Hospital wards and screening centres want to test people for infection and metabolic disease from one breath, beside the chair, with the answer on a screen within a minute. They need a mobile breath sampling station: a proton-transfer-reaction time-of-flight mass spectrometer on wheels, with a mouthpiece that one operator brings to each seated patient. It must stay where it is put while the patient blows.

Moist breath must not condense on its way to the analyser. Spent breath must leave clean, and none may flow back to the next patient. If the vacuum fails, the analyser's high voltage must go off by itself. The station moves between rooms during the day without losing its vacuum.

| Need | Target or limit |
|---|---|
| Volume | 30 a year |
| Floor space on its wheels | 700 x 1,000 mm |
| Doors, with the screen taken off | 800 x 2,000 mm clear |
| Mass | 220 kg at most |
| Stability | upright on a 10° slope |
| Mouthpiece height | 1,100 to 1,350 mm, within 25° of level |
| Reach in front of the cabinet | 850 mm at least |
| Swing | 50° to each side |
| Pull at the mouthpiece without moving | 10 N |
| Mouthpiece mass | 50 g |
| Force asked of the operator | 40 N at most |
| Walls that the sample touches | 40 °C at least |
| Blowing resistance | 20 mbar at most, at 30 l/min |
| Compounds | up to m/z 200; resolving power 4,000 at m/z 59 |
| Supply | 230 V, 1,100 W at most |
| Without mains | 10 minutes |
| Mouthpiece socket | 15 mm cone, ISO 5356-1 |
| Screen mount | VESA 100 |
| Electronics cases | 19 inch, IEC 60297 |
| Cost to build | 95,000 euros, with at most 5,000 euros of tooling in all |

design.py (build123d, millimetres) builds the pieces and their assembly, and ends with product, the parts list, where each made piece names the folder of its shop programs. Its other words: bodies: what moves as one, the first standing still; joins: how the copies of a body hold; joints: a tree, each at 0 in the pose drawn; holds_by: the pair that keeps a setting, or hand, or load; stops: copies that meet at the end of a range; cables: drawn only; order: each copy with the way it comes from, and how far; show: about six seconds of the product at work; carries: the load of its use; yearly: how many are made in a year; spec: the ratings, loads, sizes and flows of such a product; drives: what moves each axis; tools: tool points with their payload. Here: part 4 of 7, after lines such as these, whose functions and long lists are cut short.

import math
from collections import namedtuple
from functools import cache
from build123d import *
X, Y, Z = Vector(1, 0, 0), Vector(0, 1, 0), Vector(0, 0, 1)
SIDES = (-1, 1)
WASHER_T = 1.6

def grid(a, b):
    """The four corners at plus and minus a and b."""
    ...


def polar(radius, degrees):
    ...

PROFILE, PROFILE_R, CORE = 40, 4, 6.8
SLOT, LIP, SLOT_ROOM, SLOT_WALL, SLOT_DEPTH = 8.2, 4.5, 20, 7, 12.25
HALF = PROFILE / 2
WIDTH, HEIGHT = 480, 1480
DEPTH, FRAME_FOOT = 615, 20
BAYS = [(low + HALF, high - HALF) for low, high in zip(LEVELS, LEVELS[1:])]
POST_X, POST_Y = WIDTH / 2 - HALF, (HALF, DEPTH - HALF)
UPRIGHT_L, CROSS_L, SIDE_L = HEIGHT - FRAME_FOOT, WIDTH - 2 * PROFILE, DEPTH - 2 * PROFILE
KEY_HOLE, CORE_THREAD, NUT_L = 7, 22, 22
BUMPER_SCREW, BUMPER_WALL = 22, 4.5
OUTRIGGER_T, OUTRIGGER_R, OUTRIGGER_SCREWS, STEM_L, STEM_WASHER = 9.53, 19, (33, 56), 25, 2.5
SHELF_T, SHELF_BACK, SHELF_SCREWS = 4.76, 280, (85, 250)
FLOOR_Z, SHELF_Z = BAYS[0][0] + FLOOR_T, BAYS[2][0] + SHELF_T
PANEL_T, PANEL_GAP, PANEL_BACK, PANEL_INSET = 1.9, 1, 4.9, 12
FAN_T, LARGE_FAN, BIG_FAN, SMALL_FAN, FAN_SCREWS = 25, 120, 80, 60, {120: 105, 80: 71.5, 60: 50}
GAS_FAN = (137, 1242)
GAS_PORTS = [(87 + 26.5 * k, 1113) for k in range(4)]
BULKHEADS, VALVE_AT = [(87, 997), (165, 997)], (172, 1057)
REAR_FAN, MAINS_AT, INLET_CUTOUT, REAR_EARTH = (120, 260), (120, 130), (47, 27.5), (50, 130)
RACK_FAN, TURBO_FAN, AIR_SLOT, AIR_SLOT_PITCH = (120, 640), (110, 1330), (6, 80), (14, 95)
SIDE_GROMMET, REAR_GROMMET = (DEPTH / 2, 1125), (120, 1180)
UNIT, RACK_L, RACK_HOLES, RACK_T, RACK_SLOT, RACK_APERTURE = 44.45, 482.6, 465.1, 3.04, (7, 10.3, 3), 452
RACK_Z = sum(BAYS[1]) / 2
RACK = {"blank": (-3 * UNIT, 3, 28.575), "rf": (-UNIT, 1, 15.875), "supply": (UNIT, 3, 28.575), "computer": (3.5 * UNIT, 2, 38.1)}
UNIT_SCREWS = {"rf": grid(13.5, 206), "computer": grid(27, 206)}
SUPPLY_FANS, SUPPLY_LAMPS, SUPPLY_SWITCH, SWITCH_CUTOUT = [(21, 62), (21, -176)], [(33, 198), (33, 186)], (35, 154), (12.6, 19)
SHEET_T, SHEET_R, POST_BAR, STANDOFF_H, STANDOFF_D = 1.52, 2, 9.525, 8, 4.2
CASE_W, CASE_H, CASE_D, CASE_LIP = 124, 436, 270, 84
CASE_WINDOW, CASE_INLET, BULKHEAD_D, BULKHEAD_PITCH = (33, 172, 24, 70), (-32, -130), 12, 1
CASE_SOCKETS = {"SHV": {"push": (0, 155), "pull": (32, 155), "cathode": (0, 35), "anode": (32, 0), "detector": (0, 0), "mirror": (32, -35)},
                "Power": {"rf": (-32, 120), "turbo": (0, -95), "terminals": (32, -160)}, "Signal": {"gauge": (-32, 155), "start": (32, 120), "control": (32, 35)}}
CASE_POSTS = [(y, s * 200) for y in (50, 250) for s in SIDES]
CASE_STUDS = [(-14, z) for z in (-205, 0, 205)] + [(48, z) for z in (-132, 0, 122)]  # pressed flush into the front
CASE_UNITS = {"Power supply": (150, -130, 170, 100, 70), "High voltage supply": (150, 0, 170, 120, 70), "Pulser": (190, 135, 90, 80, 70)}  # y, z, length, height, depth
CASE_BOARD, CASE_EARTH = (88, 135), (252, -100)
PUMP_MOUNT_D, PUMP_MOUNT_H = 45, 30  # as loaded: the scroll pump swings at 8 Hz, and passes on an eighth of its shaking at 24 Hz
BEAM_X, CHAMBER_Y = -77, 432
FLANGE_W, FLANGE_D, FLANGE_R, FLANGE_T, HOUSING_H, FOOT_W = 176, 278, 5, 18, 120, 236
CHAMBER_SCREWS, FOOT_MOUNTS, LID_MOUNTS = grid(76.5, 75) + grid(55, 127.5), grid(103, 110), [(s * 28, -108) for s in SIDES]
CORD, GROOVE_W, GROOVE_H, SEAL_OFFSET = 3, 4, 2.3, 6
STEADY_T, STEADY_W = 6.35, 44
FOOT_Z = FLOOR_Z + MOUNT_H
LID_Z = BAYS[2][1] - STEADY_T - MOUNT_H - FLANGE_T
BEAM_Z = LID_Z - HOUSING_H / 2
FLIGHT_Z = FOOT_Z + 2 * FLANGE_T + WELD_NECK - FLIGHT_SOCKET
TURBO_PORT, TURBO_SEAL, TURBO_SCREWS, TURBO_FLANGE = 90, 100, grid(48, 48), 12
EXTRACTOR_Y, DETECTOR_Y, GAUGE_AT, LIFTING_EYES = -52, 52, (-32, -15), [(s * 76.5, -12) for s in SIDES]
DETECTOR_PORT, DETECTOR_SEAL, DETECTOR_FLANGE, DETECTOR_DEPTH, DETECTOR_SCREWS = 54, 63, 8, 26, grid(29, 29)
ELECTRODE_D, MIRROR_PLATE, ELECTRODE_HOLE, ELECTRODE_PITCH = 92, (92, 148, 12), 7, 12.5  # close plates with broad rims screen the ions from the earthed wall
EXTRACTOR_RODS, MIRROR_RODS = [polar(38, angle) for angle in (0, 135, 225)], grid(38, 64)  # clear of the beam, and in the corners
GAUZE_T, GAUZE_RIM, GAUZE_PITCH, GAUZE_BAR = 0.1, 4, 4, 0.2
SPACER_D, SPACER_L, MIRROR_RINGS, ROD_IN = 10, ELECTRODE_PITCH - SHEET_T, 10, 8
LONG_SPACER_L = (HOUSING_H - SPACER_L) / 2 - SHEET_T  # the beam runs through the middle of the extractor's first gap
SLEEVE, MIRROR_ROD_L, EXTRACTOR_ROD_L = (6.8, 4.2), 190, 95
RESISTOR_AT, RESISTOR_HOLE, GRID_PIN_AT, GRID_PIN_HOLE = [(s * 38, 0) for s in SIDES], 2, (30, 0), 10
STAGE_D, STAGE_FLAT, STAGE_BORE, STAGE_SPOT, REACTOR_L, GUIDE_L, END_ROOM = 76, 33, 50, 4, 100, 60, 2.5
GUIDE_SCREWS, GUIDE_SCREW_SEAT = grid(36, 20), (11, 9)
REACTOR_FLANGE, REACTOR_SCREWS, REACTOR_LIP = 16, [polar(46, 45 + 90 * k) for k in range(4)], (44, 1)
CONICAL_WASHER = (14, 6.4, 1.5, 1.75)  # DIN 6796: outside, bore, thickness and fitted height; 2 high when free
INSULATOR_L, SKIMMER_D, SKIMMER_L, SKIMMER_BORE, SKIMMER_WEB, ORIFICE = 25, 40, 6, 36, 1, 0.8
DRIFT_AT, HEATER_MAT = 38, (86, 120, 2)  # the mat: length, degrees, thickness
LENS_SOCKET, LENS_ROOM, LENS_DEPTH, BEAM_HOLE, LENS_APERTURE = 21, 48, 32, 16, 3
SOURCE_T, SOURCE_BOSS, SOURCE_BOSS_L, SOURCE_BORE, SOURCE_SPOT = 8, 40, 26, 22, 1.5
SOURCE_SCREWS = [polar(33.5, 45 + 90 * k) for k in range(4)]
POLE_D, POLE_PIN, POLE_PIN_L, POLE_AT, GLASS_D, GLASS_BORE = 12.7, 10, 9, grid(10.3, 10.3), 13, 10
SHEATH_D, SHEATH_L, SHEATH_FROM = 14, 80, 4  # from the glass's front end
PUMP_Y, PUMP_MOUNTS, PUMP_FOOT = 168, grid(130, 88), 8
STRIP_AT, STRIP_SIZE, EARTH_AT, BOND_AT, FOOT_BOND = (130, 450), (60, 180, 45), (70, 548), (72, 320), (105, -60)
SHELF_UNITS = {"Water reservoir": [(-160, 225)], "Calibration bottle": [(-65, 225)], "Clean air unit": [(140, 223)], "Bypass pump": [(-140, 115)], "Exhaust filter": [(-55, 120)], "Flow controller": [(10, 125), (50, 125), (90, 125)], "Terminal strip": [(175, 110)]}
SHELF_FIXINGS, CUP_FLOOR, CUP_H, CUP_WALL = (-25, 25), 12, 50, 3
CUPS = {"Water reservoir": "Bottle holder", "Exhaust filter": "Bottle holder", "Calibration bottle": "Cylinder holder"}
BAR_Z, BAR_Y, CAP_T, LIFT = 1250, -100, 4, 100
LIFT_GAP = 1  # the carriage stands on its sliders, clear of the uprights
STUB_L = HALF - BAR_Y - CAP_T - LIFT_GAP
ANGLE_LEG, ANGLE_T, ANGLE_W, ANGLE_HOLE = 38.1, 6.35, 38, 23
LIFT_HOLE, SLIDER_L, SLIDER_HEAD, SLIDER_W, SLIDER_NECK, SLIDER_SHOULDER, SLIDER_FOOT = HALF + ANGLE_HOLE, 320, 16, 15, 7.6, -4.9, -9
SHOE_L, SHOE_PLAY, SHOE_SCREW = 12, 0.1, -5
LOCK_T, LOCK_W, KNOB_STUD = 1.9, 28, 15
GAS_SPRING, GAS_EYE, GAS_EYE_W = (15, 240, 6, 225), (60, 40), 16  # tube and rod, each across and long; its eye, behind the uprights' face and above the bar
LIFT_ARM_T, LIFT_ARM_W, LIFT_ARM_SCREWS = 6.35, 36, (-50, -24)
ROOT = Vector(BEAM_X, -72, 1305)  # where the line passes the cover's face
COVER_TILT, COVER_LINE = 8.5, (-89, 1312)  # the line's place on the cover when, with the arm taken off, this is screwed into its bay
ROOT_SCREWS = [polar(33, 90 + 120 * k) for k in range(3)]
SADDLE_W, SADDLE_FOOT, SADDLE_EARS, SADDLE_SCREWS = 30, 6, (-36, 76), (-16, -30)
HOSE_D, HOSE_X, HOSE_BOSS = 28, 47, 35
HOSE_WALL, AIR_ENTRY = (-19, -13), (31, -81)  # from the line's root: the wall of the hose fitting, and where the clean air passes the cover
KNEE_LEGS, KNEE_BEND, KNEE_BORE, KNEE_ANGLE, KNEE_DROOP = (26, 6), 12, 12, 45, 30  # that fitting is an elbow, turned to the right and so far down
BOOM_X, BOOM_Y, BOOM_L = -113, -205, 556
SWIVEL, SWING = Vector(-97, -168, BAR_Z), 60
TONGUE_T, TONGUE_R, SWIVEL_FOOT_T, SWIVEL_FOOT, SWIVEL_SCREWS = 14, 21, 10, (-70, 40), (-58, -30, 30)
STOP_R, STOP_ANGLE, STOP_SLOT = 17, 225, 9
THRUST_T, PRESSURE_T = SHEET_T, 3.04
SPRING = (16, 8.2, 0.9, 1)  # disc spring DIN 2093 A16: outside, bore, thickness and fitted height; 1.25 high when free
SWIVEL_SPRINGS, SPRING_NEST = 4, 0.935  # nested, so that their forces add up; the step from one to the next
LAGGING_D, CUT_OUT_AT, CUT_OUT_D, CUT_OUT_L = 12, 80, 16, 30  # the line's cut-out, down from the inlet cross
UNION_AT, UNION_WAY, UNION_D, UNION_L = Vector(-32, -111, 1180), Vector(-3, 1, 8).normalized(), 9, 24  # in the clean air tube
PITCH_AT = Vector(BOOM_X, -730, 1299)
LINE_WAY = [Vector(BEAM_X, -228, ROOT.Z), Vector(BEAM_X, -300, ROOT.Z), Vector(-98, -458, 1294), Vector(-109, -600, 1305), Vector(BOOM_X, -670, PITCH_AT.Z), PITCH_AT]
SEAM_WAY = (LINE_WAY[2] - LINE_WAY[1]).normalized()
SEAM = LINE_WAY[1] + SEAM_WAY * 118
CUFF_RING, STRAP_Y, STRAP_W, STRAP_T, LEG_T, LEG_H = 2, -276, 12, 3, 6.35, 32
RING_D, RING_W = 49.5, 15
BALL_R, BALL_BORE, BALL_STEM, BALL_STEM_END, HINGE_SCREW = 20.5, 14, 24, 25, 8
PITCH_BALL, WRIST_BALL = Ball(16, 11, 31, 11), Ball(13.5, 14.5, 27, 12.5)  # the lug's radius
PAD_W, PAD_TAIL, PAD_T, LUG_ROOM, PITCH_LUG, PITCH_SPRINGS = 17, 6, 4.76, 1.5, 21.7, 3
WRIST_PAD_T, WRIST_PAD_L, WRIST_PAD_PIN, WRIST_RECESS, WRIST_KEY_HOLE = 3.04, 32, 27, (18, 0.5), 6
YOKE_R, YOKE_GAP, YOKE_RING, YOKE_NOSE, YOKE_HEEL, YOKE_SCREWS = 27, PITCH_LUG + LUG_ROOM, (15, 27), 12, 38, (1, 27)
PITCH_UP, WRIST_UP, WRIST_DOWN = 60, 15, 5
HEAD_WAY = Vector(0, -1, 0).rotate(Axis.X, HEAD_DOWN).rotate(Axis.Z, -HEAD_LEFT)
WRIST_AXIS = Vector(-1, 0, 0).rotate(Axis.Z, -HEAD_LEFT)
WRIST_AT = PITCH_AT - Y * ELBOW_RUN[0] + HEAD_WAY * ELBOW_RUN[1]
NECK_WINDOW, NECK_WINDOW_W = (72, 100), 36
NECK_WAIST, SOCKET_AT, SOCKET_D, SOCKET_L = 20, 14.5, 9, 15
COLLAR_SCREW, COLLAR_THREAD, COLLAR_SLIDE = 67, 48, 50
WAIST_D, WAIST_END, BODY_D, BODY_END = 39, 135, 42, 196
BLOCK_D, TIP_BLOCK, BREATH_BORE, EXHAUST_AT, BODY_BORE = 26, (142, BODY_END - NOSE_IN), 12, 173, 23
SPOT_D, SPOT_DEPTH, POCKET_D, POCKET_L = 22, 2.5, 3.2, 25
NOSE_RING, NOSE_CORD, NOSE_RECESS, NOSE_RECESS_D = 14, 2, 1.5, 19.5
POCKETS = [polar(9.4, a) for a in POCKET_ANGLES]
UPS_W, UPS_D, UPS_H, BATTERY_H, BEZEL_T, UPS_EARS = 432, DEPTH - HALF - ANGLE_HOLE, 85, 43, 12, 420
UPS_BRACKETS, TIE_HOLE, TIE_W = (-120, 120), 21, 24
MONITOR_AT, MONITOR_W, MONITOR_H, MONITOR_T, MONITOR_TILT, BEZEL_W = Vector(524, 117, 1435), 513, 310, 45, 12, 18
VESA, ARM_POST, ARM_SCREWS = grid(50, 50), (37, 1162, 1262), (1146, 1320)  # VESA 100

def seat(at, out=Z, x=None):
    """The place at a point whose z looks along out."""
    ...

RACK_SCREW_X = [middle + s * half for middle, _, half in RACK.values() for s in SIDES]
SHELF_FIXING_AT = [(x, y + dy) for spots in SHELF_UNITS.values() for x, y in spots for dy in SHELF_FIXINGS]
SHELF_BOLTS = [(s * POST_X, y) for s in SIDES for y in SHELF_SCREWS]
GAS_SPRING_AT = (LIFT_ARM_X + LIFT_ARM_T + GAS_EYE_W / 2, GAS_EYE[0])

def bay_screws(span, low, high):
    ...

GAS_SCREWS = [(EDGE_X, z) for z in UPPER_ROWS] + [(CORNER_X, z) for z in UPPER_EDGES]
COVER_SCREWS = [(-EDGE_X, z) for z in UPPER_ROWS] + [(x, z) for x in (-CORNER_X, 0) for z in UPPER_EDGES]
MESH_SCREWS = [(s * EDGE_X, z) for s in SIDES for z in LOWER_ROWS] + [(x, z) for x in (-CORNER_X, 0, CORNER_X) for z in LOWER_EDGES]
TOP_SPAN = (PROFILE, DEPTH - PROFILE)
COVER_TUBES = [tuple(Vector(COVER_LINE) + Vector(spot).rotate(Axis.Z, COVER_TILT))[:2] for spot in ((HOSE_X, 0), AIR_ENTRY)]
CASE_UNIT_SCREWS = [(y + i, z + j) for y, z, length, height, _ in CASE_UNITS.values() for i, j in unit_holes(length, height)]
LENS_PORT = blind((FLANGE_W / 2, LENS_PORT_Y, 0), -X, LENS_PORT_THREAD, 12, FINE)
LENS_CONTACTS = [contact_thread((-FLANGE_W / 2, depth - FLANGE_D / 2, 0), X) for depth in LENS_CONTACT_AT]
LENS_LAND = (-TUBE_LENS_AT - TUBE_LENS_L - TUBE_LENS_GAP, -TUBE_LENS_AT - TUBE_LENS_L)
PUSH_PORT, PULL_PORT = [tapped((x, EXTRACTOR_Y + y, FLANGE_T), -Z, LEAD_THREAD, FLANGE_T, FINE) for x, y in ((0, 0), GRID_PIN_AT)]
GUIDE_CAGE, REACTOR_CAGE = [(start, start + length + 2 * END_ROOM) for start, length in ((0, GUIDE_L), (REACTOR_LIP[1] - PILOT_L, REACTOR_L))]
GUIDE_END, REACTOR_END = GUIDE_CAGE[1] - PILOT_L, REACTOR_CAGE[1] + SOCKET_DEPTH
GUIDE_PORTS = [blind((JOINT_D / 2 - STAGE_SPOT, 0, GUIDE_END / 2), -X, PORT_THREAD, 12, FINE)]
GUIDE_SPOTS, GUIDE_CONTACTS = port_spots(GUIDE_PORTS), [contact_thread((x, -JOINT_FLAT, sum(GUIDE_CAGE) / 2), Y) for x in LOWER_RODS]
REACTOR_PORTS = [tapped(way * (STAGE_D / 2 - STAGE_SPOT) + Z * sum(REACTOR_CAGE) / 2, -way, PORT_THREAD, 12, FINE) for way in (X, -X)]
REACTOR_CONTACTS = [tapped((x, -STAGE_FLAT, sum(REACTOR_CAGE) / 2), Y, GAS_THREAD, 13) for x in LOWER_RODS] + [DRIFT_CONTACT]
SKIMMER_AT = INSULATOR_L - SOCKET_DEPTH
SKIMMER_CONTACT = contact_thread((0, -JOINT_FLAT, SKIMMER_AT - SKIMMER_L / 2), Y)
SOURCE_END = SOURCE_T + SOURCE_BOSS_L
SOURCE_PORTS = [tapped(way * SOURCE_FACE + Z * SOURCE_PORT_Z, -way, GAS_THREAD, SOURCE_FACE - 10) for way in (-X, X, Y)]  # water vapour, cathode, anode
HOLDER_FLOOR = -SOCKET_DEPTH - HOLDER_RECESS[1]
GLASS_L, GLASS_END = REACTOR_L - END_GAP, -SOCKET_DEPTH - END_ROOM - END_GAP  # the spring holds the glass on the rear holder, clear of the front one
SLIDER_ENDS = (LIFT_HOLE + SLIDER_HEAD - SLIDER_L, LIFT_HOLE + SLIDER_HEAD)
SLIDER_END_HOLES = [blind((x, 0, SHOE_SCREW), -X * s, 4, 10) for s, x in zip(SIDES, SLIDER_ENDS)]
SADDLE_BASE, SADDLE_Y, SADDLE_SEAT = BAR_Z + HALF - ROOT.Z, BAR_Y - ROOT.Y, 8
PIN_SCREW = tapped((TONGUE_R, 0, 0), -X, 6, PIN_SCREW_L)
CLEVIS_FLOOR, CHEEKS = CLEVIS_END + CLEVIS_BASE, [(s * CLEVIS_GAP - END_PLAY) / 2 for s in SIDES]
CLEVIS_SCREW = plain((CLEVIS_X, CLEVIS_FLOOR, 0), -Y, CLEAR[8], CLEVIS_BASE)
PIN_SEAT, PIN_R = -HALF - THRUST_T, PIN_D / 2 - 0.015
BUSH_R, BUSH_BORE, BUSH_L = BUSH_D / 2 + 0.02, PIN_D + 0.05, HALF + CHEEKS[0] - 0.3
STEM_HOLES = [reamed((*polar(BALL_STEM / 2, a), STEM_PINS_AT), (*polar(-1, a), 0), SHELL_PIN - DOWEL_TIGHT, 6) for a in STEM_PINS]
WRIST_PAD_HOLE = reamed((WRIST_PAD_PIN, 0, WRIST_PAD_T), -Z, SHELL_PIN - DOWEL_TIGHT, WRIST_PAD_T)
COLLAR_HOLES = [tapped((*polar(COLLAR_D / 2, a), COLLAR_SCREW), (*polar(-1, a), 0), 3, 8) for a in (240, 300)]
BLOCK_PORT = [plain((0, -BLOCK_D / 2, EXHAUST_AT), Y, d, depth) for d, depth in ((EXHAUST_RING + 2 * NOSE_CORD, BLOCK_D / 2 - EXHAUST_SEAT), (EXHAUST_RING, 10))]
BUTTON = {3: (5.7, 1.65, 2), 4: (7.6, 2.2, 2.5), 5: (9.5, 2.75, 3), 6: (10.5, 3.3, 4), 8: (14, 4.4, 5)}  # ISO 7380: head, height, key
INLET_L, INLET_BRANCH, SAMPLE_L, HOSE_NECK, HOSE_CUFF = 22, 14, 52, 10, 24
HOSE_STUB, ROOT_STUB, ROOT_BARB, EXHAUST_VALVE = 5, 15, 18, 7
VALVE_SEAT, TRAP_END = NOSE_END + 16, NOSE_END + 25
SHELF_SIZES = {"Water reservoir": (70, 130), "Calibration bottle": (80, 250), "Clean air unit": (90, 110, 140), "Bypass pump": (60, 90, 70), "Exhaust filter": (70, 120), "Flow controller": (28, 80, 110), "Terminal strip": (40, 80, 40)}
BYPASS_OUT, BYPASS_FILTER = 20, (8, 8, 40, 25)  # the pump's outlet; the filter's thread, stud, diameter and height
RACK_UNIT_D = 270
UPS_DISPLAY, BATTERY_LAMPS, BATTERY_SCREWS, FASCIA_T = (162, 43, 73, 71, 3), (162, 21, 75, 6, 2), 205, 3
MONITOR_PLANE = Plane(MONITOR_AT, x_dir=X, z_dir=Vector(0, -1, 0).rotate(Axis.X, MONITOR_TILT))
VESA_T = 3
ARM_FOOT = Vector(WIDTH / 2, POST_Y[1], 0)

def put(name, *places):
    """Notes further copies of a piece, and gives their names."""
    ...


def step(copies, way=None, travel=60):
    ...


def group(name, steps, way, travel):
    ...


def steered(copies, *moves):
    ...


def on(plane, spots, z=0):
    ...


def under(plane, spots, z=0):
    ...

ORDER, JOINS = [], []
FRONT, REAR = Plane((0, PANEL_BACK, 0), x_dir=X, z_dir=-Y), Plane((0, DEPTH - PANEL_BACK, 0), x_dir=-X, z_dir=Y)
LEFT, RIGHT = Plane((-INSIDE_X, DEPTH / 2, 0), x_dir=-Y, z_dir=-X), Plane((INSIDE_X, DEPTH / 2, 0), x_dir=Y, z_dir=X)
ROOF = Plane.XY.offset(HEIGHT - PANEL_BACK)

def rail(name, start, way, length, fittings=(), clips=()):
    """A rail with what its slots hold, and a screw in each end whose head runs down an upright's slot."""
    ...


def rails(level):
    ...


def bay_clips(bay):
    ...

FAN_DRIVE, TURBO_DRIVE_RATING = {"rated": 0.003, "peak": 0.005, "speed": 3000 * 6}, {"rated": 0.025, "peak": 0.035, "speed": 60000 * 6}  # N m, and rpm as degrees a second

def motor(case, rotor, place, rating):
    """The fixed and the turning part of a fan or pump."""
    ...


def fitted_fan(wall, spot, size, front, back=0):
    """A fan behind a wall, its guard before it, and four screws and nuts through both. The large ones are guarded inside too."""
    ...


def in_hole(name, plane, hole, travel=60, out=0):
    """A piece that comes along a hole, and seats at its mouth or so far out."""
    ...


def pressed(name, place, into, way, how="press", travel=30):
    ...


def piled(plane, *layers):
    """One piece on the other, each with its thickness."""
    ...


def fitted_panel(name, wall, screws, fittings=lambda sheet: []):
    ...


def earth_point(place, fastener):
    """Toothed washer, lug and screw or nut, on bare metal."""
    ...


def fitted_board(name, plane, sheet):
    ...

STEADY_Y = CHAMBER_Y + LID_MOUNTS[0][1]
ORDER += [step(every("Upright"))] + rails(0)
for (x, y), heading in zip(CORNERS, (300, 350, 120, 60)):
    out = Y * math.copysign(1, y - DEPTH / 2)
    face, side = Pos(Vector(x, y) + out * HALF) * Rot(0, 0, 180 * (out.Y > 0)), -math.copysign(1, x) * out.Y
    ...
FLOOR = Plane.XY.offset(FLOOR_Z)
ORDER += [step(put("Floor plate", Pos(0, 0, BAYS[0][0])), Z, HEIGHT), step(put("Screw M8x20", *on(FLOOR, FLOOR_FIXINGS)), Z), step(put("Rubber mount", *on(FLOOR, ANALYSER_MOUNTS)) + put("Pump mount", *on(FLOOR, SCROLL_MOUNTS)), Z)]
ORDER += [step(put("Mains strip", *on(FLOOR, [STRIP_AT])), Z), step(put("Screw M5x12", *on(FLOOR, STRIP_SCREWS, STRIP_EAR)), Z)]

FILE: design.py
ORDER += earth_point(FLOOR.location * Pos(*EARTH_AT), "Screw M5x12") + earth_point(FLOOR.location * Pos(*BOND_AT) * Rot(0, 0, 180), "Screw M5x12")
SCROLL = Plane((0, PUMP_Y, FLOOR_Z + PUMP_MOUNT_H))
ORDER += [step(put("Scroll pump", SCROLL.location), Z, HEIGHT), step(put("Screw M8x20", *on(SCROLL, PUMP_MOUNTS, PUMP_FOOT)), Z, 240)]
ORDER += bay_clips(0) + rails(1) + bay_clips(1) + rails(2)


# ---- Analyser
MIRROR_PLATES = ["Mirror plate"] + ["Ring electrode"] * MIRROR_RINGS + ["Mirror grid", "Ring electrode", "Mirror grid"]
MIRROR_RESISTORS = ["End resistor"] + ["Divider resistor"] * MIRROR_RINGS + ["Grid resistor"] * 2  # the first step starts at the back plate's face, so it is shorter
EXTRACTOR_PLATES = ["Back electrode", "Grid electrode", "Grid electrode"]
MESHES = {"Mirror grid": "Mirror mesh", "Grid electrode": "Extractor mesh"}
SPACERS = {"Spacer": SPACER_L, "Long spacer": LONG_SPACER_L}


def stack_height(plates, foot):
    return SPACERS[foot] + (len(plates) - 1) * ELECTRODE_PITCH + SHEET_T


def fitted_electrode(name, plane, travel, last):
    """A grid gets its mesh first. The last of a stack turns its mesh inward, to the field."""
    [sheet] = put(name, plane.location)
    if name not in MESHES:
        return [step([sheet], plane.z_dir, travel)]
    z, way = (-GAUZE_T, -plane.z_dir) if last else (SHEET_T, plane.z_dir)
    return group(sheet.lower(), [step([sheet]), pressed(MESHES[name], plane.offset(z).location, sheet, way, "glue")], plane.z_dir, travel)


def stack(plane, plates, foot, name, rods, rod_length, resistors=()):
    """Electrodes on tie rods in unbroken alumina sleeves, spacers under each, and a resistor from one to the next. Nuts and rods earth the last."""
    height, way = stack_height(plates, foot), plane.z_dir
    steps = [step(put(name + " rod", *on(plane, rods, rod_length - ROD_IN)), way, 20), step(put(name + " sleeve", *on(plane, rods)), way, height + 20)]
    for k, sheet in enumerate(plates):
        spacer, z = ("Spacer", stack_height(plates[:k], foot)) if k else (foot, 0)
        steps.append(step(put(spacer, *on(plane, rods, z)), way, height + 20))
        steps += [step(put(resistors[k - 1], *on(plane, [RESISTOR_AT[k % 2]], z)), way, 20)] if resistors and k else []
        steps += fitted_electrode(sheet, plane.offset(z + SPACERS[spacer]), height + 20, k == len(plates) - 1)
    return steps + [step(put(part, *on(plane, rods, height + lying)), way, 20) for part, lying in (("Washer M4", 0), ("Nut M4", 0.8))]


def cage(plane, ends, housing, rod_name, core=()):
    """Four rods between two holders, pressed into their housing."""
    holders, rods = put("Pole holder", *on(plane, [(0, 0)], ends[0]), *under(plane, [(0, 0)], ends[1])), put(rod_name, *on(plane, POLE_AT, ends[0] + END_ROOM))
    JOINS.extend([holder, other, "press"] for holder in holders for other in (housing, *rods))
    return group(holders[0].lower(), [step(holders[:1]), *core, step(rods, -Y, 20), step(holders[1:], -Y, 20)], -Y, ends[1] - ends[0] + 20)


def beside_tube(place, plane, spots, z, way):
    """Screws that come in from the sides, and then run along the flight tube."""
    return [steered(put("Chamber screw", *place(plane, [spot for spot in spots if spot[0] * s > 0], z)), way * 60, X * s * 280) for s in SIDES]


def along_beam(forward):
    return Plane((BEAM_X, CHAMBER_Y - FLANGE_D / 2 - forward, BEAM_Z), x_dir=X, z_dir=-Y)


def stage_ring(forward, name="Stage ring"):
    return step(put(name, along_beam(forward).location), -Y, 20)


CHAMBER_FOOT, LID = Plane((BEAM_X, CHAMBER_Y, FOOT_Z)), Plane((BEAM_X, CHAMBER_Y, LID_Z))
LID_TOP_Z = LID_Z + FLANGE_T
TURBO = Plane((BEAM_X + FLANGE_W / 2, CHAMBER_Y, BEAM_Z), x_dir=Y, z_dir=X)
REACTOR_AT = GUIDE_END + INSULATOR_L
SOURCE_AT, MAT_AT = REACTOR_AT + REACTOR_END, REACTOR_END - HEATER_MAT[0] / 2 - 1
GUIDE, INSULATOR, REACTOR, SOURCE = [along_beam(forward) for forward in (0, GUIDE_END, REACTOR_AT, SOURCE_AT)]
[flight_tube] = put("Flight tube", Pos(BEAM_X, CHAMBER_Y, FLIGHT_Z))
flanges = put("Tube flange", *on(CHAMBER_FOOT, [(0, 0)], FLANGE_T), *under(LID, [(0, 0)], -HOUSING_H))
JOINS += [[flange, flight_tube, "weld"] for flange in flanges]  # TIG fillet all round, each flange bolted to a strongback
analyser = [step([flight_tube]), step(flanges[:1], -Z), step(flanges[1:], Z)]
mirror = [step(put("Mirror base", CHAMBER_FOOT.location)), step(put("Chamber ring", *on(CHAMBER_FOOT, [(0, 0)], FLANGE_T - GROOVE_H / 2)), Z)]
mirror += stack(CHAMBER_FOOT.offset(FLANGE_T), MIRROR_PLATES, "Spacer", "Mirror", MIRROR_RODS, MIRROR_ROD_L, MIRROR_RESISTORS)
mirror += [step(put("Mirror feedthrough", seat(CHAMBER_FOOT.origin, -Z, X)), -Z)] + earth_point(CHAMBER_FOOT.location * Pos(*FOOT_BOND, FLANGE_T) * Rot(0, 0, 90), "Screw M5x12")
analyser += group("ion mirror", mirror, -Z, 240) + beside_tube(on, CHAMBER_FOOT, CHAMBER_SCREWS, 2 * FLANGE_T, Z)
HOUSING = Vector(BEAM_X, CHAMBER_Y, BEAM_Z)
analyser += [step(put("Chamber ring", *on(LID, [(0, 0)], GROOVE_H / 2 - HOUSING_H)), Z), step(put("Extractor housing", Pos(HOUSING)), Z)]
analyser += beside_tube(under, LID, CHAMBER_SCREWS, -HOUSING_H - FLANGE_T, -Z) + [pressed("Lens", along_beam(-LENS_DEPTH).location, "Extractor housing-1", -Y, travel=50)]
lenses = [step(put("Lens holder", GUIDE.location))] + [pressed("Lens electrode", seat(along_beam(land).origin, way), "Lens holder-1", way) for land, way in zip(LENS_LAND, (Y, -Y))]
JOINS.append(["Lens holder-1", "Extractor housing-1", "press"])
analyser += group("lenses", lenses, -Y, 50) + [in_hole("Lens feedthrough", Plane(HOUSING), hole, 100) for hole in LENS_CONTACTS]
LENS_ELBOW = Plane(HOUSING + LENS_PORT.at, x_dir=Y, z_dir=X)
analyser += [step(put("Lens port", LENS_ELBOW.location), X), step(put("Chamber ring", *on(LID, [(0, 0)], -GROOVE_H / 2)), Z)]
lid = [step(put("Chamber lid", LID.location))] + stack(Plane(LID.origin + Y * EXTRACTOR_Y, x_dir=-X, z_dir=-Z), EXTRACTOR_PLATES, "Long spacer", "Extractor", EXTRACTOR_RODS, EXTRACTOR_ROD_L)
lid += [step(put("Detector ring", *on(LID, [(0, DETECTOR_Y)], FLANGE_T - GROOVE_H / 2)), Z), step(put("Detector", *on(LID, [(0, DETECTOR_Y)], FLANGE_T)), Z, 100)]
lid += [step(put("Detector screw", *on(LID, [(x, DETECTOR_Y + y) for x, y in DETECTOR_SCREWS], FLANGE_T + DETECTOR_FLANGE)), Z)]
lid += [in_hole("High voltage feedthrough", LID, PUSH_PORT, 100), in_hole("Grid feedthrough", LID, PULL_PORT, 100), step(put("Vacuum gauge", *on(LID, [GAUGE_AT], FLANGE_T)), Z)]
lid += [step(put("Eye bolt", *on(LID, LIFTING_EYES, FLANGE_T)), Z)]
analyser += group("extractor", lid, Z, 130) + [step(put("Chamber screw", *on(LID, CHAMBER_SCREWS, FLANGE_T)), Z), step(put("Rubber mount", *on(LID, LID_MOUNTS, FLANGE_T)), Z)]
analyser += [step(put("Turbo ring", *on(TURBO, [(0, 0)], -GROOVE_H / 2)), X), step(motor("Turbo pump", "Turbo rotor", TURBO.location, TURBO_DRIVE_RATING), X), step(put("Turbo screw", *on(TURBO, TURBO_SCREWS, TURBO_FLANGE)), X, 200), stage_ring(-GROOVE_H / 2)]
# Guide, reactor and source each sit on a pilot and have four screws of their own.
guide = [step(put("Guide housing", GUIDE.location)), pressed("Skimmer", GUIDE.location, "Guide housing-1", -Y, travel=90)] + cage(GUIDE, GUIDE_CAGE, "Guide housing-1", "Guide rod")
guide += [in_hole("Pump port", GUIDE, GUIDE_PORTS[0])] + [in_hole("Guide feedthrough", GUIDE, hole) for hole in GUIDE_CONTACTS]
analyser += group("ion guide", guide, -Y, 30) + [step(put("Guide screw", *on(GUIDE, GUIDE_SCREWS, GUIDE_END - GUIDE_SCREW_SEAT[1])), -Y, 80), stage_ring(GUIDE_END + GROOVE_H / 2)]
floating = [step(put("Stage insulator", INSULATOR.location)), pressed("Skimmer", INSULATOR.offset(SKIMMER_AT).location, "Stage insulator-1", -Y), in_hole("Skimmer feedthrough", INSULATOR, SKIMMER_CONTACT)]
analyser += group("floating skimmer", floating, -Y, 30) + [stage_ring(REACTOR_AT - GROOVE_H / 2)]
glass = [step(put("Reactor tube", *under(SOURCE, [(0, 0)], GLASS_END))), pressed("Glass sheath", under(SOURCE, [(0, 0)], GLASS_END - SHEATH_FROM)[0], "Reactor tube-1", -Y, travel=100)]  # shrunk on
reactor = [step(put("Stage housing", REACTOR.location))] + cage(REACTOR, REACTOR_CAGE, "Stage housing-1", "Pole rod", group("glass", glass, -Y, 20))

reactor += [in_hole(name, REACTOR, hole) for name, hole in zip(("Pressure valve", "Reactor gauge", "RF feedthrough", "RF feedthrough", "Drift feedthrough"), REACTOR_PORTS + REACTOR_CONTACTS)]
analyser += group("reactor", reactor, -Y, 30) + [step(put("Conical washer", *on(REACTOR, REACTOR_SCREWS, REACTOR_FLANGE)), -Y, 100)]
analyser += [step(put("Reactor screw", *on(REACTOR, REACTOR_SCREWS, REACTOR_FLANGE + CONICAL_WASHER[-1])), -Y, 150)]
analyser += [pressed("Reactor heater", REACTOR.offset(MAT_AT).location, "Stage housing-1", Z, "glue"), stage_ring(SOURCE_AT - GROOVE_H / 2, "Source ring"), step(put("Contact spring", SOURCE.offset(GLASS_END).location), -Y, 30)]
liner = [step(put("Source liner", SOURCE.location)), pressed("Source anode", SOURCE.location, "Source liner-1", Y, travel=40), step(put("Liner ring", SOURCE.offset(HOLDER_FLOOR + NOSE_RECESS / 2).location), Y, 20)]
source = [step(put("Source body", SOURCE.location))] + group("liner", liner, Y, 40)
source += [in_hole(name, SOURCE, hole) for name, hole in zip(("Vapour fitting", "Discharge electrode", "Anode feedthrough"), SOURCE_PORTS)]
analyser += group("source", source, -Y, 60) + [step(put("Source screw", *on(SOURCE, SOURCE_SCREWS, SOURCE_T)), -Y)]
analyser += [step(put("Inlet fitting", *on(SOURCE, [(0, 0)], SOURCE_END)), -Y)]
ORDER += group("analyser", analyser, Z, HEIGHT) + beside_tube(on, CHAMBER_FOOT, FOOT_MOUNTS, FLANGE_T, Z)

# ---- The rest of the frame, and the gas shelf
SHELF = Plane.XY.offset(SHELF_Z)
FILTER_TOP, PUMP_TOP, WATER_TOP, BOTTLE_TOP = [Vector(*SHELF_UNITS[name][0], SHELF_Z + CUP_FLOOR * (name in CUPS) + SHELF_SIZES[name][-1]) for name in ("Exhaust filter", "Bypass pump", "Water reservoir", "Calibration bottle")]
fixed = {name: put(CUPS.get(name, name), *on(SHELF, spots)) for name, spots in SHELF_UNITS.items()}
shelf = [step(put("Shelf", Pos(0, 0, BAYS[2][0]))), step(sum(fixed.values(), []), Z), step(put("Screw M5x12", *under(SHELF, SHELF_FIXING_AT, -SHELF_T)), -Z)]
shelf += [pressed(name, on(SHELF, SHELF_UNITS[name], CUP_FLOOR)[0], fixed[name][0], Z, "clamp", CUP_H) for name in CUPS] + [step(put("Bypass filter", Pos(PUMP_TOP + Y * BYPASS_OUT)), Z)]
ORDER += [{"group": "gas shelf", "steps": shelf}, steered(["@gas shelf"], Z * 8, X * WIDTH), step(put("Screw M8x16", *on(SHELF, SHELF_BOLTS)), Z)]
GAS_SPRING_EYE = Vector(*GAS_SPRING_AT, BAR_Z + GAS_EYE[1])
gas_spring = put("Gas spring", Pos(GAS_SPRING_EYE)) + put("Gas spring rod", *on(SHELF, [GAS_SPRING_AT]))
ORDER += [step(gas_spring, Z, 30), steered(put("Thin nut M8", *under(SHELF, [GAS_SPRING_AT], -SHELF_T)), -Z * 60, -X * 100)] + bay_clips(2) + rails(3)
STEADY = Plane((0, STEADY_Y, BAYS[2][1] - STEADY_T))
ORDER += [step(put("Steady plate", STEADY.location), X, WIDTH)] + [steered(put("Screw M8x16", *under(STEADY, [(s * POST_X, 0)])), -Z * 30, X * s * 60) for s in SIDES]
ORDER += [step(put("Screw M8x16", *on(STEADY, [(BEAM_X + x, 0) for x, _ in LID_MOUNTS], STEADY_T)), Z)]

# ---- Rack modules
FRONTS = {name: Plane((middle, PANEL_BACK, RACK_Z), x_dir=X, z_dir=-Y) for name, (middle, _, _) in RACK.items()}
ORDER += [step(put("Blank front", FRONTS["blank"].location), -Y)]
for name, front, unit in (("rf", "RF front", "RF driver"), ("computer", "Computer front", "Computer")):
    plane = FRONTS[name]
    ORDER += group(name, [step(put(unit, plane.location)), step(put(front, plane.location), -Y), step(put("Screw M4x10", *on(plane, UNIT_SCREWS[name], RACK_T)), -Y)], -Y, RACK_UNIT_D + 20)
CASE = FRONTS["supply"].origin
CASE_WALL = Plane(CASE + X * CASE_W / 2, x_dir=Y, z_dir=X)
CASE_MAINS = Plane(CASE + Vector(CASE_INLET[0], CASE_D, CASE_INLET[1]), x_dir=Z, z_dir=Y)
SOCKETS = {name: CASE + Vector(x, CASE_D, z) for spots in CASE_SOCKETS.values() for name, (x, z) in spots.items()}
SOCKET_SEATS = {kind: [seat(SOCKETS[name], Y) for name in spots] for kind, spots in CASE_SOCKETS.items()}
[tray], [supply_front] = put("Supply tray", Pos(CASE)), put("Supply front", FRONTS["supply"].location)
INTERLOCK = Plane(CASE_WALL.from_local_coords(CASE_BOARD), x_dir=Y, z_dir=-X)
front = [step([supply_front])] + [pressed("Front stud", place, supply_front, -Y) for place in under(FRONTS["supply"], CASE_STUDS, RACK_T)]
supply = [step([tray])] + fitted_board("Interlock board", INTERLOCK, tray) + group("supply front", front, -Y, 30) + [step(put("Nut M4", *under(FRONTS["supply"], CASE_STUDS, -SHEET_T)), Y, 15)]
supply += [part for spot in SUPPLY_FANS for part in fitted_fan(FRONTS["supply"], spot, SMALL_FAN, RACK_T, -SHEET_T)]
supply += [step(put("Panel screw", *on(CASE_WALL, [CASE_EARTH])), X)] + earth_point(*under(CASE_WALL, [CASE_EARTH], -SHEET_T), "Nut M5")
supply += [step(put(kind + " socket", *seats), Y, 30) for kind, seats in SOCKET_SEATS.items()]
supply += [step(put("Socket nut", *[seat(at - Y * SHEET_T, -Y) for at in SOCKETS.values()]), -Y, 20), pressed("Mains inlet", CASE_MAINS.location, tray, Y, "snap", 50)]
supply += [step([copy for name, unit in CASE_UNITS.items() for copy in put(name, *under(CASE_WALL, [unit[:2]], -SHEET_T))], -X, 130), step(put("Case post", *on(CASE_WALL, CASE_POSTS, -CASE_W / 2)), -X, 130)]
supply += [step(put("Screw M4x8", *on(CASE_WALL, CASE_POSTS + CASE_UNIT_SCREWS)), X)]
supply += [pressed("Lamp", place, supply_front, Y, "glue", 12) for place in on(FRONTS["supply"], SUPPLY_LAMPS, -1)]
supply += [pressed("Switch", on(FRONTS["supply"], [SUPPLY_SWITCH], RACK_T)[0] * Rot(0, 0, 90), supply_front, -Y)]
supply += [step(put("Supply hood", Pos(CASE)), -X, 140), step(put("Screw M4x8", *under(CASE_WALL, CASE_POSTS, -CASE_W)), -X)]
RACK_SPOTS = [(x, RACK_Z + s * RACK_HOLES / 2) for x in RACK_SCREW_X for s in SIDES]
ORDER += group("supply module", supply, -Y, CASE_D + 20) + [step(put("Washer M6", *on(FRONT, RACK_SPOTS, RACK_T)), -Y), step(put("Screw M6x16", *on(FRONT, RACK_SPOTS, RACK_T + WASHER_T)), -Y)]
# The closed module is cabled in place, through the right side.
ORDER += [step(put(kind + " plug", *seats), Y, 20) for kind, seats in SOCKET_SEATS.items()] + [pressed("Mains plug", CASE_MAINS.location, "Mains inlet-1", Y)]


# ---- Panels
def gas_fittings(sheet):
    """The two small bulkheads are spare."""
    steps = fitted_fan(FRONT, GAS_FAN, BIG_FAN, PANEL_T) + [step(put("Washer M12", *on(FRONT, BULKHEADS, PANEL_T)), -Y)]
    for name, lock, spots, lying in (("Small bulkhead", "Thin nut M8", GAS_PORTS[:2], 0), ("Bulkhead", "Thin nut M12", BULKHEADS, STEM_WASHER)):
        steps += [step(put(name, *on(FRONT, spots, PANEL_T + lying)), -Y), step(put(lock, *under(FRONT, spots)), Y)]
    return steps + [step(put("Gas valve", *under(FRONT, [VALVE_AT])), Y), step(put("Screw M3x8", *on(FRONT, [VALVE_AT], PANEL_T)), -Y)]


def mains_fittings(sheet):
    stud = [(-REAR_EARTH[0], REAR_EARTH[1])]
    steps = fitted_fan(REAR, (-REAR_FAN[0], REAR_FAN[1]), BIG_FAN, PANEL_T) + [pressed("Mains inlet", on(REAR, [(-MAINS_AT[0], MAINS_AT[1])], PANEL_T)[0], sheet, Y, "snap", 50)]
    return steps + [step(put("Panel screw", *on(REAR, stud, PANEL_T)), Y)] + earth_point(under(REAR, stud)[0] * Rot(0, 0, 90), "Nut M5")


def entry_at(name, wall, spot):
    return lambda sheet: [pressed(name, on(wall, [spot])[0], sheet, wall.z_dir, "snap")]


def rear_fan(spot):
    return fitted_fan(REAR, (-spot[0], spot[1]), LARGE_FAN, PANEL_T)


def upper_rear_fittings(sheet):
    return rear_fan(TURBO_FAN) + entry_at("Rear entry", REAR, (-REAR_GROMMET[0], REAR_GROMMET[1]))(sheet)


# Air: the lower fan draws it through the mesh past the scroll pump, the middle one through the side slots past the rack; the upper one blows on the turbo pump.
ORDER += fitted_panel("Mesh panel", FRONT, MESH_SCREWS) + fitted_panel("Gas panel", FRONT, GAS_SCREWS, gas_fittings) + fitted_panel("Top panel", ROOF, bay_screws(CROSS_L, *TOP_SPAN))
ORDER += fitted_panel("Lower rear panel", REAR, bay_screws(CROSS_L, *BAYS[0]), mains_fittings) + fitted_panel("Middle rear panel", REAR, bay_screws(CROSS_L, *BAYS[1]), lambda sheet: rear_fan(RACK_FAN))
ORDER += fitted_panel("Upper rear panel", REAR, bay_screws(CROSS_L, *BAYS[2]), upper_rear_fittings)
for wall, entry in ((LEFT, "Blind grommet"), (RIGHT, "Side entry")):
    ORDER += fitted_panel("Lower side panel", wall, bay_screws(SIDE_L, *BAYS[0])) + fitted_panel("Middle side panel", wall, bay_screws(SIDE_L, *BAYS[1]))
    ORDER += fitted_panel("Upper side panel", wall, bay_screws(SIDE_L, *BAYS[2]), entry_at(entry, wall, (SIDE_GROMMET[0] - DEPTH / 2, SIDE_GROMMET[1])))

# ---- Carriage: it glides in the front slots between stop nuts. A gas spring carries its 65 N, and a knob on the left side locks it.
def lift_stops(way, end):
    spots = [Vector(s * POST_X, 0, BAR_Z + end + way * (SHOE_L + BUTTON[4][1] + LIFT + NUT_L / 2)) for s in SIDES]
    return [step(put("Stop nut", *[seat(at, -Y, Z) for at in spots]), Z, 650), step(put("Stop screw", *[seat(at + Y * (SLOT_DEPTH - 10), -Y) for at in spots]), -Y)]


def slider(x):
    plane = Plane((x, 0, BAR_Z), x_dir=Z, z_dir=-Y)
    [bar] = put("Lift slider", plane.location)
    shoes = [step(put("Slider shoe", *on(plane, [(end + s * SHOE_L / 2, 0)])), Z * s, 20) for s, end in zip(SIDES, SLIDER_ENDS)]
    return group(bar.lower(), [step([bar])] + shoes + [in_hole("Shoe screw", plane, hole, 30, SHOE_L) for hole in SLIDER_END_HOLES], Z, 530)


sliders = slider(-POST_X) + slider(POST_X)
ORDER += lift_stops(-1, SLIDER_ENDS[0]) + sliders + lift_stops(1, SLIDER_ENDS[1])
BAR_FRONT = Plane((SWIVEL.X, BAR_Y - HALF, BAR_Z), x_dir=X, z_dir=-Y)
SADDLE_FEET = [(ROOT.X + x, BAR_Y) for x in SADDLE_EARS]
BAR_TOP = Plane.XY.offset(BAR_Z + HALF)
BRACE = Vector(CROSS_L / 2, BAR_Y + HALF, BAR_Z)  # a bracket behind the bar keeps the boom from twisting it on its end screws
bar_nuts = put("Slot nut", *on(BAR_FRONT, [(x, 0) for x in SWIVEL_SCREWS]), seat(BRACE - X * ANGLE_HOLE, Y, X)) + put("Small slot nut", *on(BAR_TOP, SADDLE_FEET))
_, bar_steps = rail("Cross rail", Vector(-CROSS_L / 2, BAR_Y, BAR_Z), X, CROSS_L, bar_nuts)
stubs = put("Stub", *[seat((s * POST_X, -LIFT_GAP, BAR_Z), -Y, X) for s in SIDES])
carriage = [step(stubs)] + group("cross bar", bar_steps, -Y, 60)
for k in SIDES:
    faces = [Vector(s * POST_X, -LIFT_GAP, BAR_Z + k * HALF) for s in SIDES]
    carriage += [step(put("Slot nut", *[seat(at - Y * ANGLE_HOLE, Z * k, Y) for at in faces]), Y), step(put("Angle bracket", *[seat(at, -X * k, -Y) for at in faces]), Z * k)]
    carriage += [step(put("Screw M8x16", *[seat(at - Y * ANGLE_HOLE + Z * k * ANGLE_T, Z * k) for at in faces]), Z * k)]
carriage += [step(put("Small slot nut", seat(BRACE + Y * ANGLE_HOLE, -X, Y)), Y, 80), step(put("Angle bracket", seat(BRACE, -Z, -X)), Z)]
carriage += [step(put("Screw M8x16", seat(BRACE - X * ANGLE_HOLE + Y * ANGLE_T, Y)), Y, 30), step(put("Screw M6x16", seat(BRACE + Y * ANGLE_HOLE - X * ANGLE_T, -X)), -X, 30)]
carriage += [pressed("End cap", seat((s * POST_X, -LIFT_GAP - STUB_L, BAR_Z), -Y, X), stub, -Y) for s, stub in zip(SIDES, stubs)]
carriage += [step(put("Swivel bracket", Pos(SWIVEL)), -Y), step(put("Screw M8x20", *on(BAR_FRONT, [(x, 0) for x in SWIVEL_SCREWS], SWIVEL_FOOT_T)), -Y)]
STUB_SIDE, ARM_SPOTS = Plane((-CROSS_L / 2, 0, BAR_Z), x_dir=Y, z_dir=X), [(y, 0) for y in LIFT_ARM_SCREWS]
carriage += [step(put("Small slot nut", *on(STUB_SIDE, ARM_SPOTS)), Y, 80), step(put("Washer M6", *on(STUB_SIDE, ARM_SPOTS)), X, 20), step(put("Lift arm", *on(STUB_SIDE, [(0, 0)], WASHER_T)), X, 20)]
carriage += [step(put("Screw M6x16", *on(STUB_SIDE, ARM_SPOTS, WASHER_T + LIFT_ARM_T)), X, 30)]
LOCK_SIDE, KNOB_SPOT = STUB_SIDE.offset(-PROFILE), [(HALF, 0)]
carriage += [step(put("Small slot nut", *under(LOCK_SIDE, ARM_SPOTS)), Y, 80)]
BRACKET_FACE = Plane((0, -LIFT_GAP - ANGLE_T, BAR_Z), x_dir=X, z_dir=-Y)
LOWER_SPOTS, UPPER_SPOTS = [[(s * POST_X, k * LIFT_HOLE) for s in SIDES] for k in SIDES]
lift = group("carriage", carriage, -Y, 160) + [step(put("Wide washer", *on(BRACKET_FACE, UPPER_SPOTS)), -Y, 30), step(put("Screw M6x16", *on(BRACKET_FACE, LOWER_SPOTS), *on(BRACKET_FACE, UPPER_SPOTS, WASHER_T)), -Y, 30)]
lift += [step(put("Eye screw", seat(GAS_SPRING_EYE + X * GAS_EYE_W / 2, X)), X, 35), steered(put("Nut M6", *under(STUB_SIDE, [GAS_EYE], WASHER_T)), -X * 10, Z * 40, X * 50, -Y * 200)]
lift += [step(put("Small slot nut", *[at * Rot(0, 0, 90) for at in under(LOCK_SIDE, KNOB_SPOT)]), Z, HEIGHT + NUT_L - BAR_Z)]
lift += [step(put("Washer M6", *under(LOCK_SIDE, ARM_SPOTS)) + put("Lock washer", *under(LOCK_SIDE, KNOB_SPOT)), -X), step(put("Lock plate", *on(LOCK_SIDE, [(0, 0)], -WASHER_T - LOCK_T)), -X)]
lift += [step(put("Screw M6x12", *under(LOCK_SIDE, ARM_SPOTS, -WASHER_T - LOCK_T)) + put("Lift knob", *under(LOCK_SIDE, KNOB_SPOT, -WASHER_T - LOCK_T)), -X)]
ROOT_FACE = Plane(ROOT, x_dir=X, z_dir=-Y)
COVER = Plane(ROOT_FACE.location * Rot(0, 0, -COVER_TILT) * Pos(-COVER_LINE[0], -COVER_LINE[1], -PANEL_T))
root = [step(put("Root bush", ROOT_FACE.location)), step(put("Inlet cover", COVER.location), -Y), step(put("Screw M3x8", *on(COVER, [(COVER_LINE[0] + x, COVER_LINE[1] + y) for x, y in ROOT_SCREWS], PANEL_T)), -Y)]
root += [step(put("Panel screw", *on(COVER, COVER_SCREWS, PANEL_T)), -Y), step(put("Nut M5", *under(COVER, COVER_SCREWS)), Y)]
HOSE_ROOT = Plane(ROOT + Vector(HOSE_X, HOSE_WALL[0], 0), x_dir=X, z_dir=-Y)
HOSE_KNEE = HOSE_ROOT.location * Rot(0, 0, -KNEE_DROOP)
saddle = [step(put("Root saddle", Pos(ROOT))), step(put("Hose nut", *under(HOSE_ROOT, [(0, 0)], HOSE_WALL[0] - HOSE_WALL[1])), Y)]
root += [pressed(name, place, "Inlet cover-1", -Y, "snap") for name, place in zip(("Exhaust grommet", "Small grommet"), on(COVER, COVER_TUBES))]
root += group("saddle", saddle, -Z, 60) + [step(put("Root fitting", HOSE_KNEE), -Y)]
root += [step(put("Saddle screw", *[seat(ROOT + Vector(0, y, SADDLE_BASE + SADDLE_SEAT), -Z) for y in SADDLE_SCREWS]), -Z)]
lift += group("line root", root, COVER.y_dir, 420) + [step(put("Washer M6", *on(BAR_TOP, SADDLE_FEET, SADDLE_FOOT)), Z), step(put("Screw M6x16", *on(BAR_TOP, SADDLE_FEET, SADDLE_FOOT + WASHER_T)), Z)]
lift += [step(put("Tube union", seat(UNION_AT, UNION_WAY)), -Y)]
TEE = SOURCE.from_local_coords((0, 0, SOURCE_END + INLET_L - 8))
CUT_OUT = [TEE - Z * (CUT_OUT_AT + along) for along in (0, CUT_OUT_L)]
ORDER += [step(put("Line cut-out", Pos(CUT_OUT[1])), -Y, 100)]

# ---- Boom. The swivel drags with 12 N m, set by the screw underneath; the screws of all three hinges have thread locker.
AXLE, PIN = Plane(SWIVEL), Plane(SWIVEL, x_dir=X, z_dir=-Z)
BOOM_SIDE = Plane((BOOM_X - HALF, 0, BAR_Z), x_dir=-Y, z_dir=-X)
YOKE_SPOTS = [(-PITCH_AT.Y - y, 0) for y in YOKE_SCREWS]
[boom_bar], [clevis] = put("Boom", seat((BOOM_X, BOOM_Y, BAR_Z), -Y, X)), put("Boom clevis", AXLE.location)
boom = [step([boom_bar]), step(put("Slot nut", *on(BOOM_SIDE, [(-STRAP_Y, 0)])) + put("Small slot nut", *on(BOOM_SIDE, YOKE_SPOTS)), -Y, BOOM_L)]
boom += [pressed("End cap", seat((BOOM_X, BOOM_Y - BOOM_L, BAR_Z), -Y, X), boom_bar, -Y), step([clevis], Y), step(put("Clevis screw", seat(SWIVEL + CLEVIS_SCREW.at, Y)), Y)]
for k, cheek in zip(SIDES, CHEEKS):
    [bush] = put("Swivel bush", seat(SWIVEL + Z * cheek, Z * k))
    JOINS.append([bush, clevis, "press"])
    boom.append(steered([bush], Z * -k * (BUSH_L + 0.3), X * 40))
swing = group("boom", boom, -Y, 60) + [pressed("Stop dowel", on(AXLE, [polar(STOP_R, STOP_ANGLE)], -HALF)[0], clevis, Z, travel=50)]
pin = group("swivel pin", [step(put("Swivel pin", PIN.location)), step(put("Swivel friction washer", *on(PIN, [(0, 0)], PIN_SEAT)), -Z)], Z, 60)
pin += piled(PIN.offset(HALF), ("Swivel friction washer", THRUST_T), ("Pressure disc", PRESSURE_T), *[("Disc spring", SPRING_NEST)] * (SWIVEL_SPRINGS - 1), ("Disc spring", SPRING[-1]), ("Drag screw", 0))
pin += [in_hole("Pin screw", AXLE, PIN_SCREW, 40)]


# ---- Sample line. The pitch hinge holds 8.8 N m and the wrist 7.7 N m, so a hand at the mouthpiece moves the pitch first.
def shell_pins(plane, holes, into, sunk):
    pins = [in_hole("Shell pin", plane, hole, 30, -sunk) for hole in holes]
    JOINS.extend([pin["put"][0], into, "press"] for pin in pins)
    return pins


def fitted_ball(name, hinge, shell):
    return [pressed(name, hinge.location, shell, hinge.z_dir, "glue", 50)] + shell_pins(hinge, STEM_HOLES, name + "-1", (BALL_STEM - BALL_BORE) / 2 - 0.5)


def spring_pile(plane, count, screw):
    """Disc springs in series, rim to rim and bore to bore, under their screw."""
    high = SPRING[-1]
    places = [under(plane, [(0, 0)], (k + 1) * high) if k % 2 else on(plane, [(0, 0)], k * high) for k in range(count)]
    return [step(put("Disc spring", *place), plane.z_dir) for place in places] + [step(put(screw, *on(plane, [(0, 0)], count * high)), plane.z_dir)]


PITCH_HINGE, HEAD = Plane(PITCH_AT, x_dir=X, z_dir=-Y), Plane(WRIST_AT, x_dir=-WRIST_AXIS, z_dir=HEAD_WAY)
[middle], [rear], [elbow], [neck] = put("Middle shell", Pos(PITCH_AT)), put("Rear shell", Pos(LINE_WAY[0])), put("Elbow", Pos(PITCH_AT)), put("Neck", HEAD.location)
JOINS.append([rear, middle, "glue"])
line = [step([middle]), *fitted_ball("Pitch ball", PITCH_HINGE, middle), step(put("Yoke", Pos(PITCH_AT)), -Y, 70), step([rear], -SEAM_WAY, 30)]
line += [step(put("Line strap", Pos(BEAM_X, STRAP_Y, ROOT.Z)), Y, 70), pressed("Green ring", seat(LINE_WAY[0] - Y * (CUFF_RING + RING_W / 2), Y), rear, Y, "glue", 40)]
[tie] = put("Cable tie", seat(SEAM, SEAM_WAY, X - SEAM_WAY * SEAM_WAY.X))
JOINS.append([tie, rear, "tie"])
line += [{"put": [tie], "in_place": "tied"}]
bend = [step([elbow]), *fitted_ball("Wrist ball", HEAD, elbow)]
PITCH_PADS = [Plane(PITCH_AT + X * s * PITCH_LUG, x_dir=Y * s, z_dir=X * s) for s in SIDES]
pitch_pins = [part for pad in PITCH_PADS for part in piled(pad, ("Friction pad", PAD_T)) + spring_pile(pad.offset(PAD_T), PITCH_SPRINGS, "Pitch screw")]
line_screws = [step(put("Screw M8x16", *on(BOOM_SIDE, [(-STRAP_Y, 0)], LEG_T)) + put("Screw M6x16", *on(BOOM_SIDE, YOKE_SPOTS, YOKE_R - HALF)), -X)]
whole_line = line + group("elbow", bend, Vector(0, -1, 0).rotate(Axis.X, PITCH_UP / 2), 60) + pitch_pins

# ---- Head
WRIST_PADS = [Plane(WRIST_AT + way * WRIST_BALL.flat, x_dir=HEAD_WAY, z_dir=way) for way in (HEAD.x_dir, -HEAD.x_dir)]
necked = [step([neck])]
for pad in WRIST_PADS:
    necked += [pressed("Wrist pad", pad.location, neck, -HEAD_WAY, "glue", 50)]
    necked += shell_pins(pad, [WRIST_PAD_HOLE], necked[-1]["put"][0], WRIST_PAD_T + 3)
necked += [steered(put("Head socket", *under(HEAD, [(SOCKET_AT, 0)], NECK_WINDOW[0])), HEAD_WAY * (SOCKET_L + 3), HEAD.x_dir * 30)]
JOINS.append(["Head socket-1", neck, "glue"])
wrist = group("neck", necked, HEAD_WAY, 50)
wrist_pins = [part for pad in WRIST_PADS for part in spring_pile(pad.offset(WRIST_PAD_T), 1, "Wrist screw")]
EXHAUST = Plane(HEAD.from_local_coords((0, SPOT_DEPTH - BODY_D / 2, EXHAUST_AT)), z_dir=-HEAD.y_dir)
[tip_block], [head_body], [nose] = put("Tip block", HEAD.location), put("Head body", HEAD.location), put("Nose", HEAD.location)
heated = [step([tip_block]), step(put("Sample fitting", *under(HEAD, [(0, 0)], TIP_BLOCK[0])), -HEAD_WAY)]
heated += [pressed(name, on(HEAD, [spot], TIP_BLOCK[0] + 1)[0], tip_block, -HEAD_WAY, "glue") for name, spot in zip(("Cartridge heater", "Temperature sensor", "Thermal cut-out"), POCKETS)]
heated += [step(put("Nose ring", *on(HEAD, [(0, 0)], TIP_BLOCK[1] + NOSE_RECESS / 2)), HEAD_WAY), in_hole("Exhaust ring", HEAD, BLOCK_PORT[0], 20, NOSE_RECESS / 2 - BLOCK_PORT[0].depth)]
head = [step([head_body])] + group("tip block", heated, HEAD_WAY, 80) + [step(put("Hose fitting", EXHAUST.location) + put("Exhaust disc", *on(EXHAUST, [(0, 0)], EXHAUST_VALVE)), EXHAUST.z_dir)]
head += [step([nose], HEAD_WAY)]
tip = [pressed("Green ring", HEAD.location, neck, HEAD_WAY, "glue", 130), step(put("Collar", HEAD.location), HEAD_WAY), {"group": "head", "steps": head}]
plugged = steered(put("Head plug", *on(HEAD, [(SOCKET_AT, 0)], NECK_WINDOW[0])), HEAD_WAY * 10, HEAD.x_dir * 20)
tip += [part | {"aside": {"Collar-1": list(-HEAD_WAY * COLLAR_SLIDE)}} for part in (plugged, step(["@head"], HEAD_WAY, 50))]
tip += [in_hole("Collar screw", HEAD, hole) for hole in COLLAR_HOLES]
tip += [step(put("Mouthpiece adapter", HEAD.location) + put("Mouthpiece", HEAD.location) + put("Valve disc", *on(HEAD, [(0, 0)], VALVE_SEAT - 0.5)), HEAD_WAY)]
JOINS.append(["Mouthpiece adapter-1", nose, "press"])  # a 1:40 taper, pushed in and pulled off by hand for each patient
ORDER += lift + swing + pin + group("line", whole_line, Vector(-1, 0, 0.2), 80) + line_screws + wrist + wrist_pins + tip

# ---- Monitor, bumpers, and what stands on top
ARM_SEATS = [seat(ARM_FOOT + Z * z, X, Z) for z in ARM_SCREWS]
monitor = [step(put("Monitor", MONITOR_PLANE.location) + put("Screen", MONITOR_PLANE.location)), step(put("Monitor arm", Pos(ARM_FOOT)), -MONITOR_PLANE.z_dir)]
monitor += [step(put("Screw M4x10", *under(MONITOR_PLANE, VESA, -MONITOR_T - VESA_T)), -MONITOR_PLANE.z_dir, 20)]
ORDER += [step(put("Slot nut", *ARM_SEATS), Z, 360)] + group("monitor", monitor, X, 80) + [step(put("Screw M8x16", *[at * Pos(0, 0, ANGLE_T) for at in ARM_SEATS]), X, 25)]
for (x, y), turned in zip(grid(WIDTH / 2, DEPTH / 2), (0, 270, 90, 180)):
    corner = Plane(Pos(x, DEPTH / 2 + y, HEIGHT) * Rot(0, 0, turned))
    faces = [(corner.origin + along * HALF - Z * BUMPER_SCREW, out) for along, out in ((corner.x_dir, -corner.y_dir), (corner.y_dir, -corner.x_dir))]
    ORDER += [step(put("Small slot nut", *[seat(at, out, Z) for at, out in faces]), Z), step(put("Bumper", corner.location), Z)]
    ORDER += [step(put(name, seat(at + out * (BUMPER_WALL + lying), out)), out) for at, out in faces for name, lying in (("Bumper washer", 0), ("Bumper screw", WASHER_T))]
UPS_FACE, BATTERY_FACE = [seat((0, FASCIA_T, z), -Y, X) for z in (HEIGHT, HEIGHT + UPS_H)]
UPS_FEET = [Vector(x, UPS_D, HEIGHT) for x in UPS_BRACKETS]
ORDER += [step(put("UPS", Pos(0, 0, HEIGHT)) + put("UPS bezel", UPS_FACE) + put("UPS display", UPS_FACE), Z), step(put("Angle bracket", *[seat(at, X, Y) for at in UPS_FEET]), Z)]
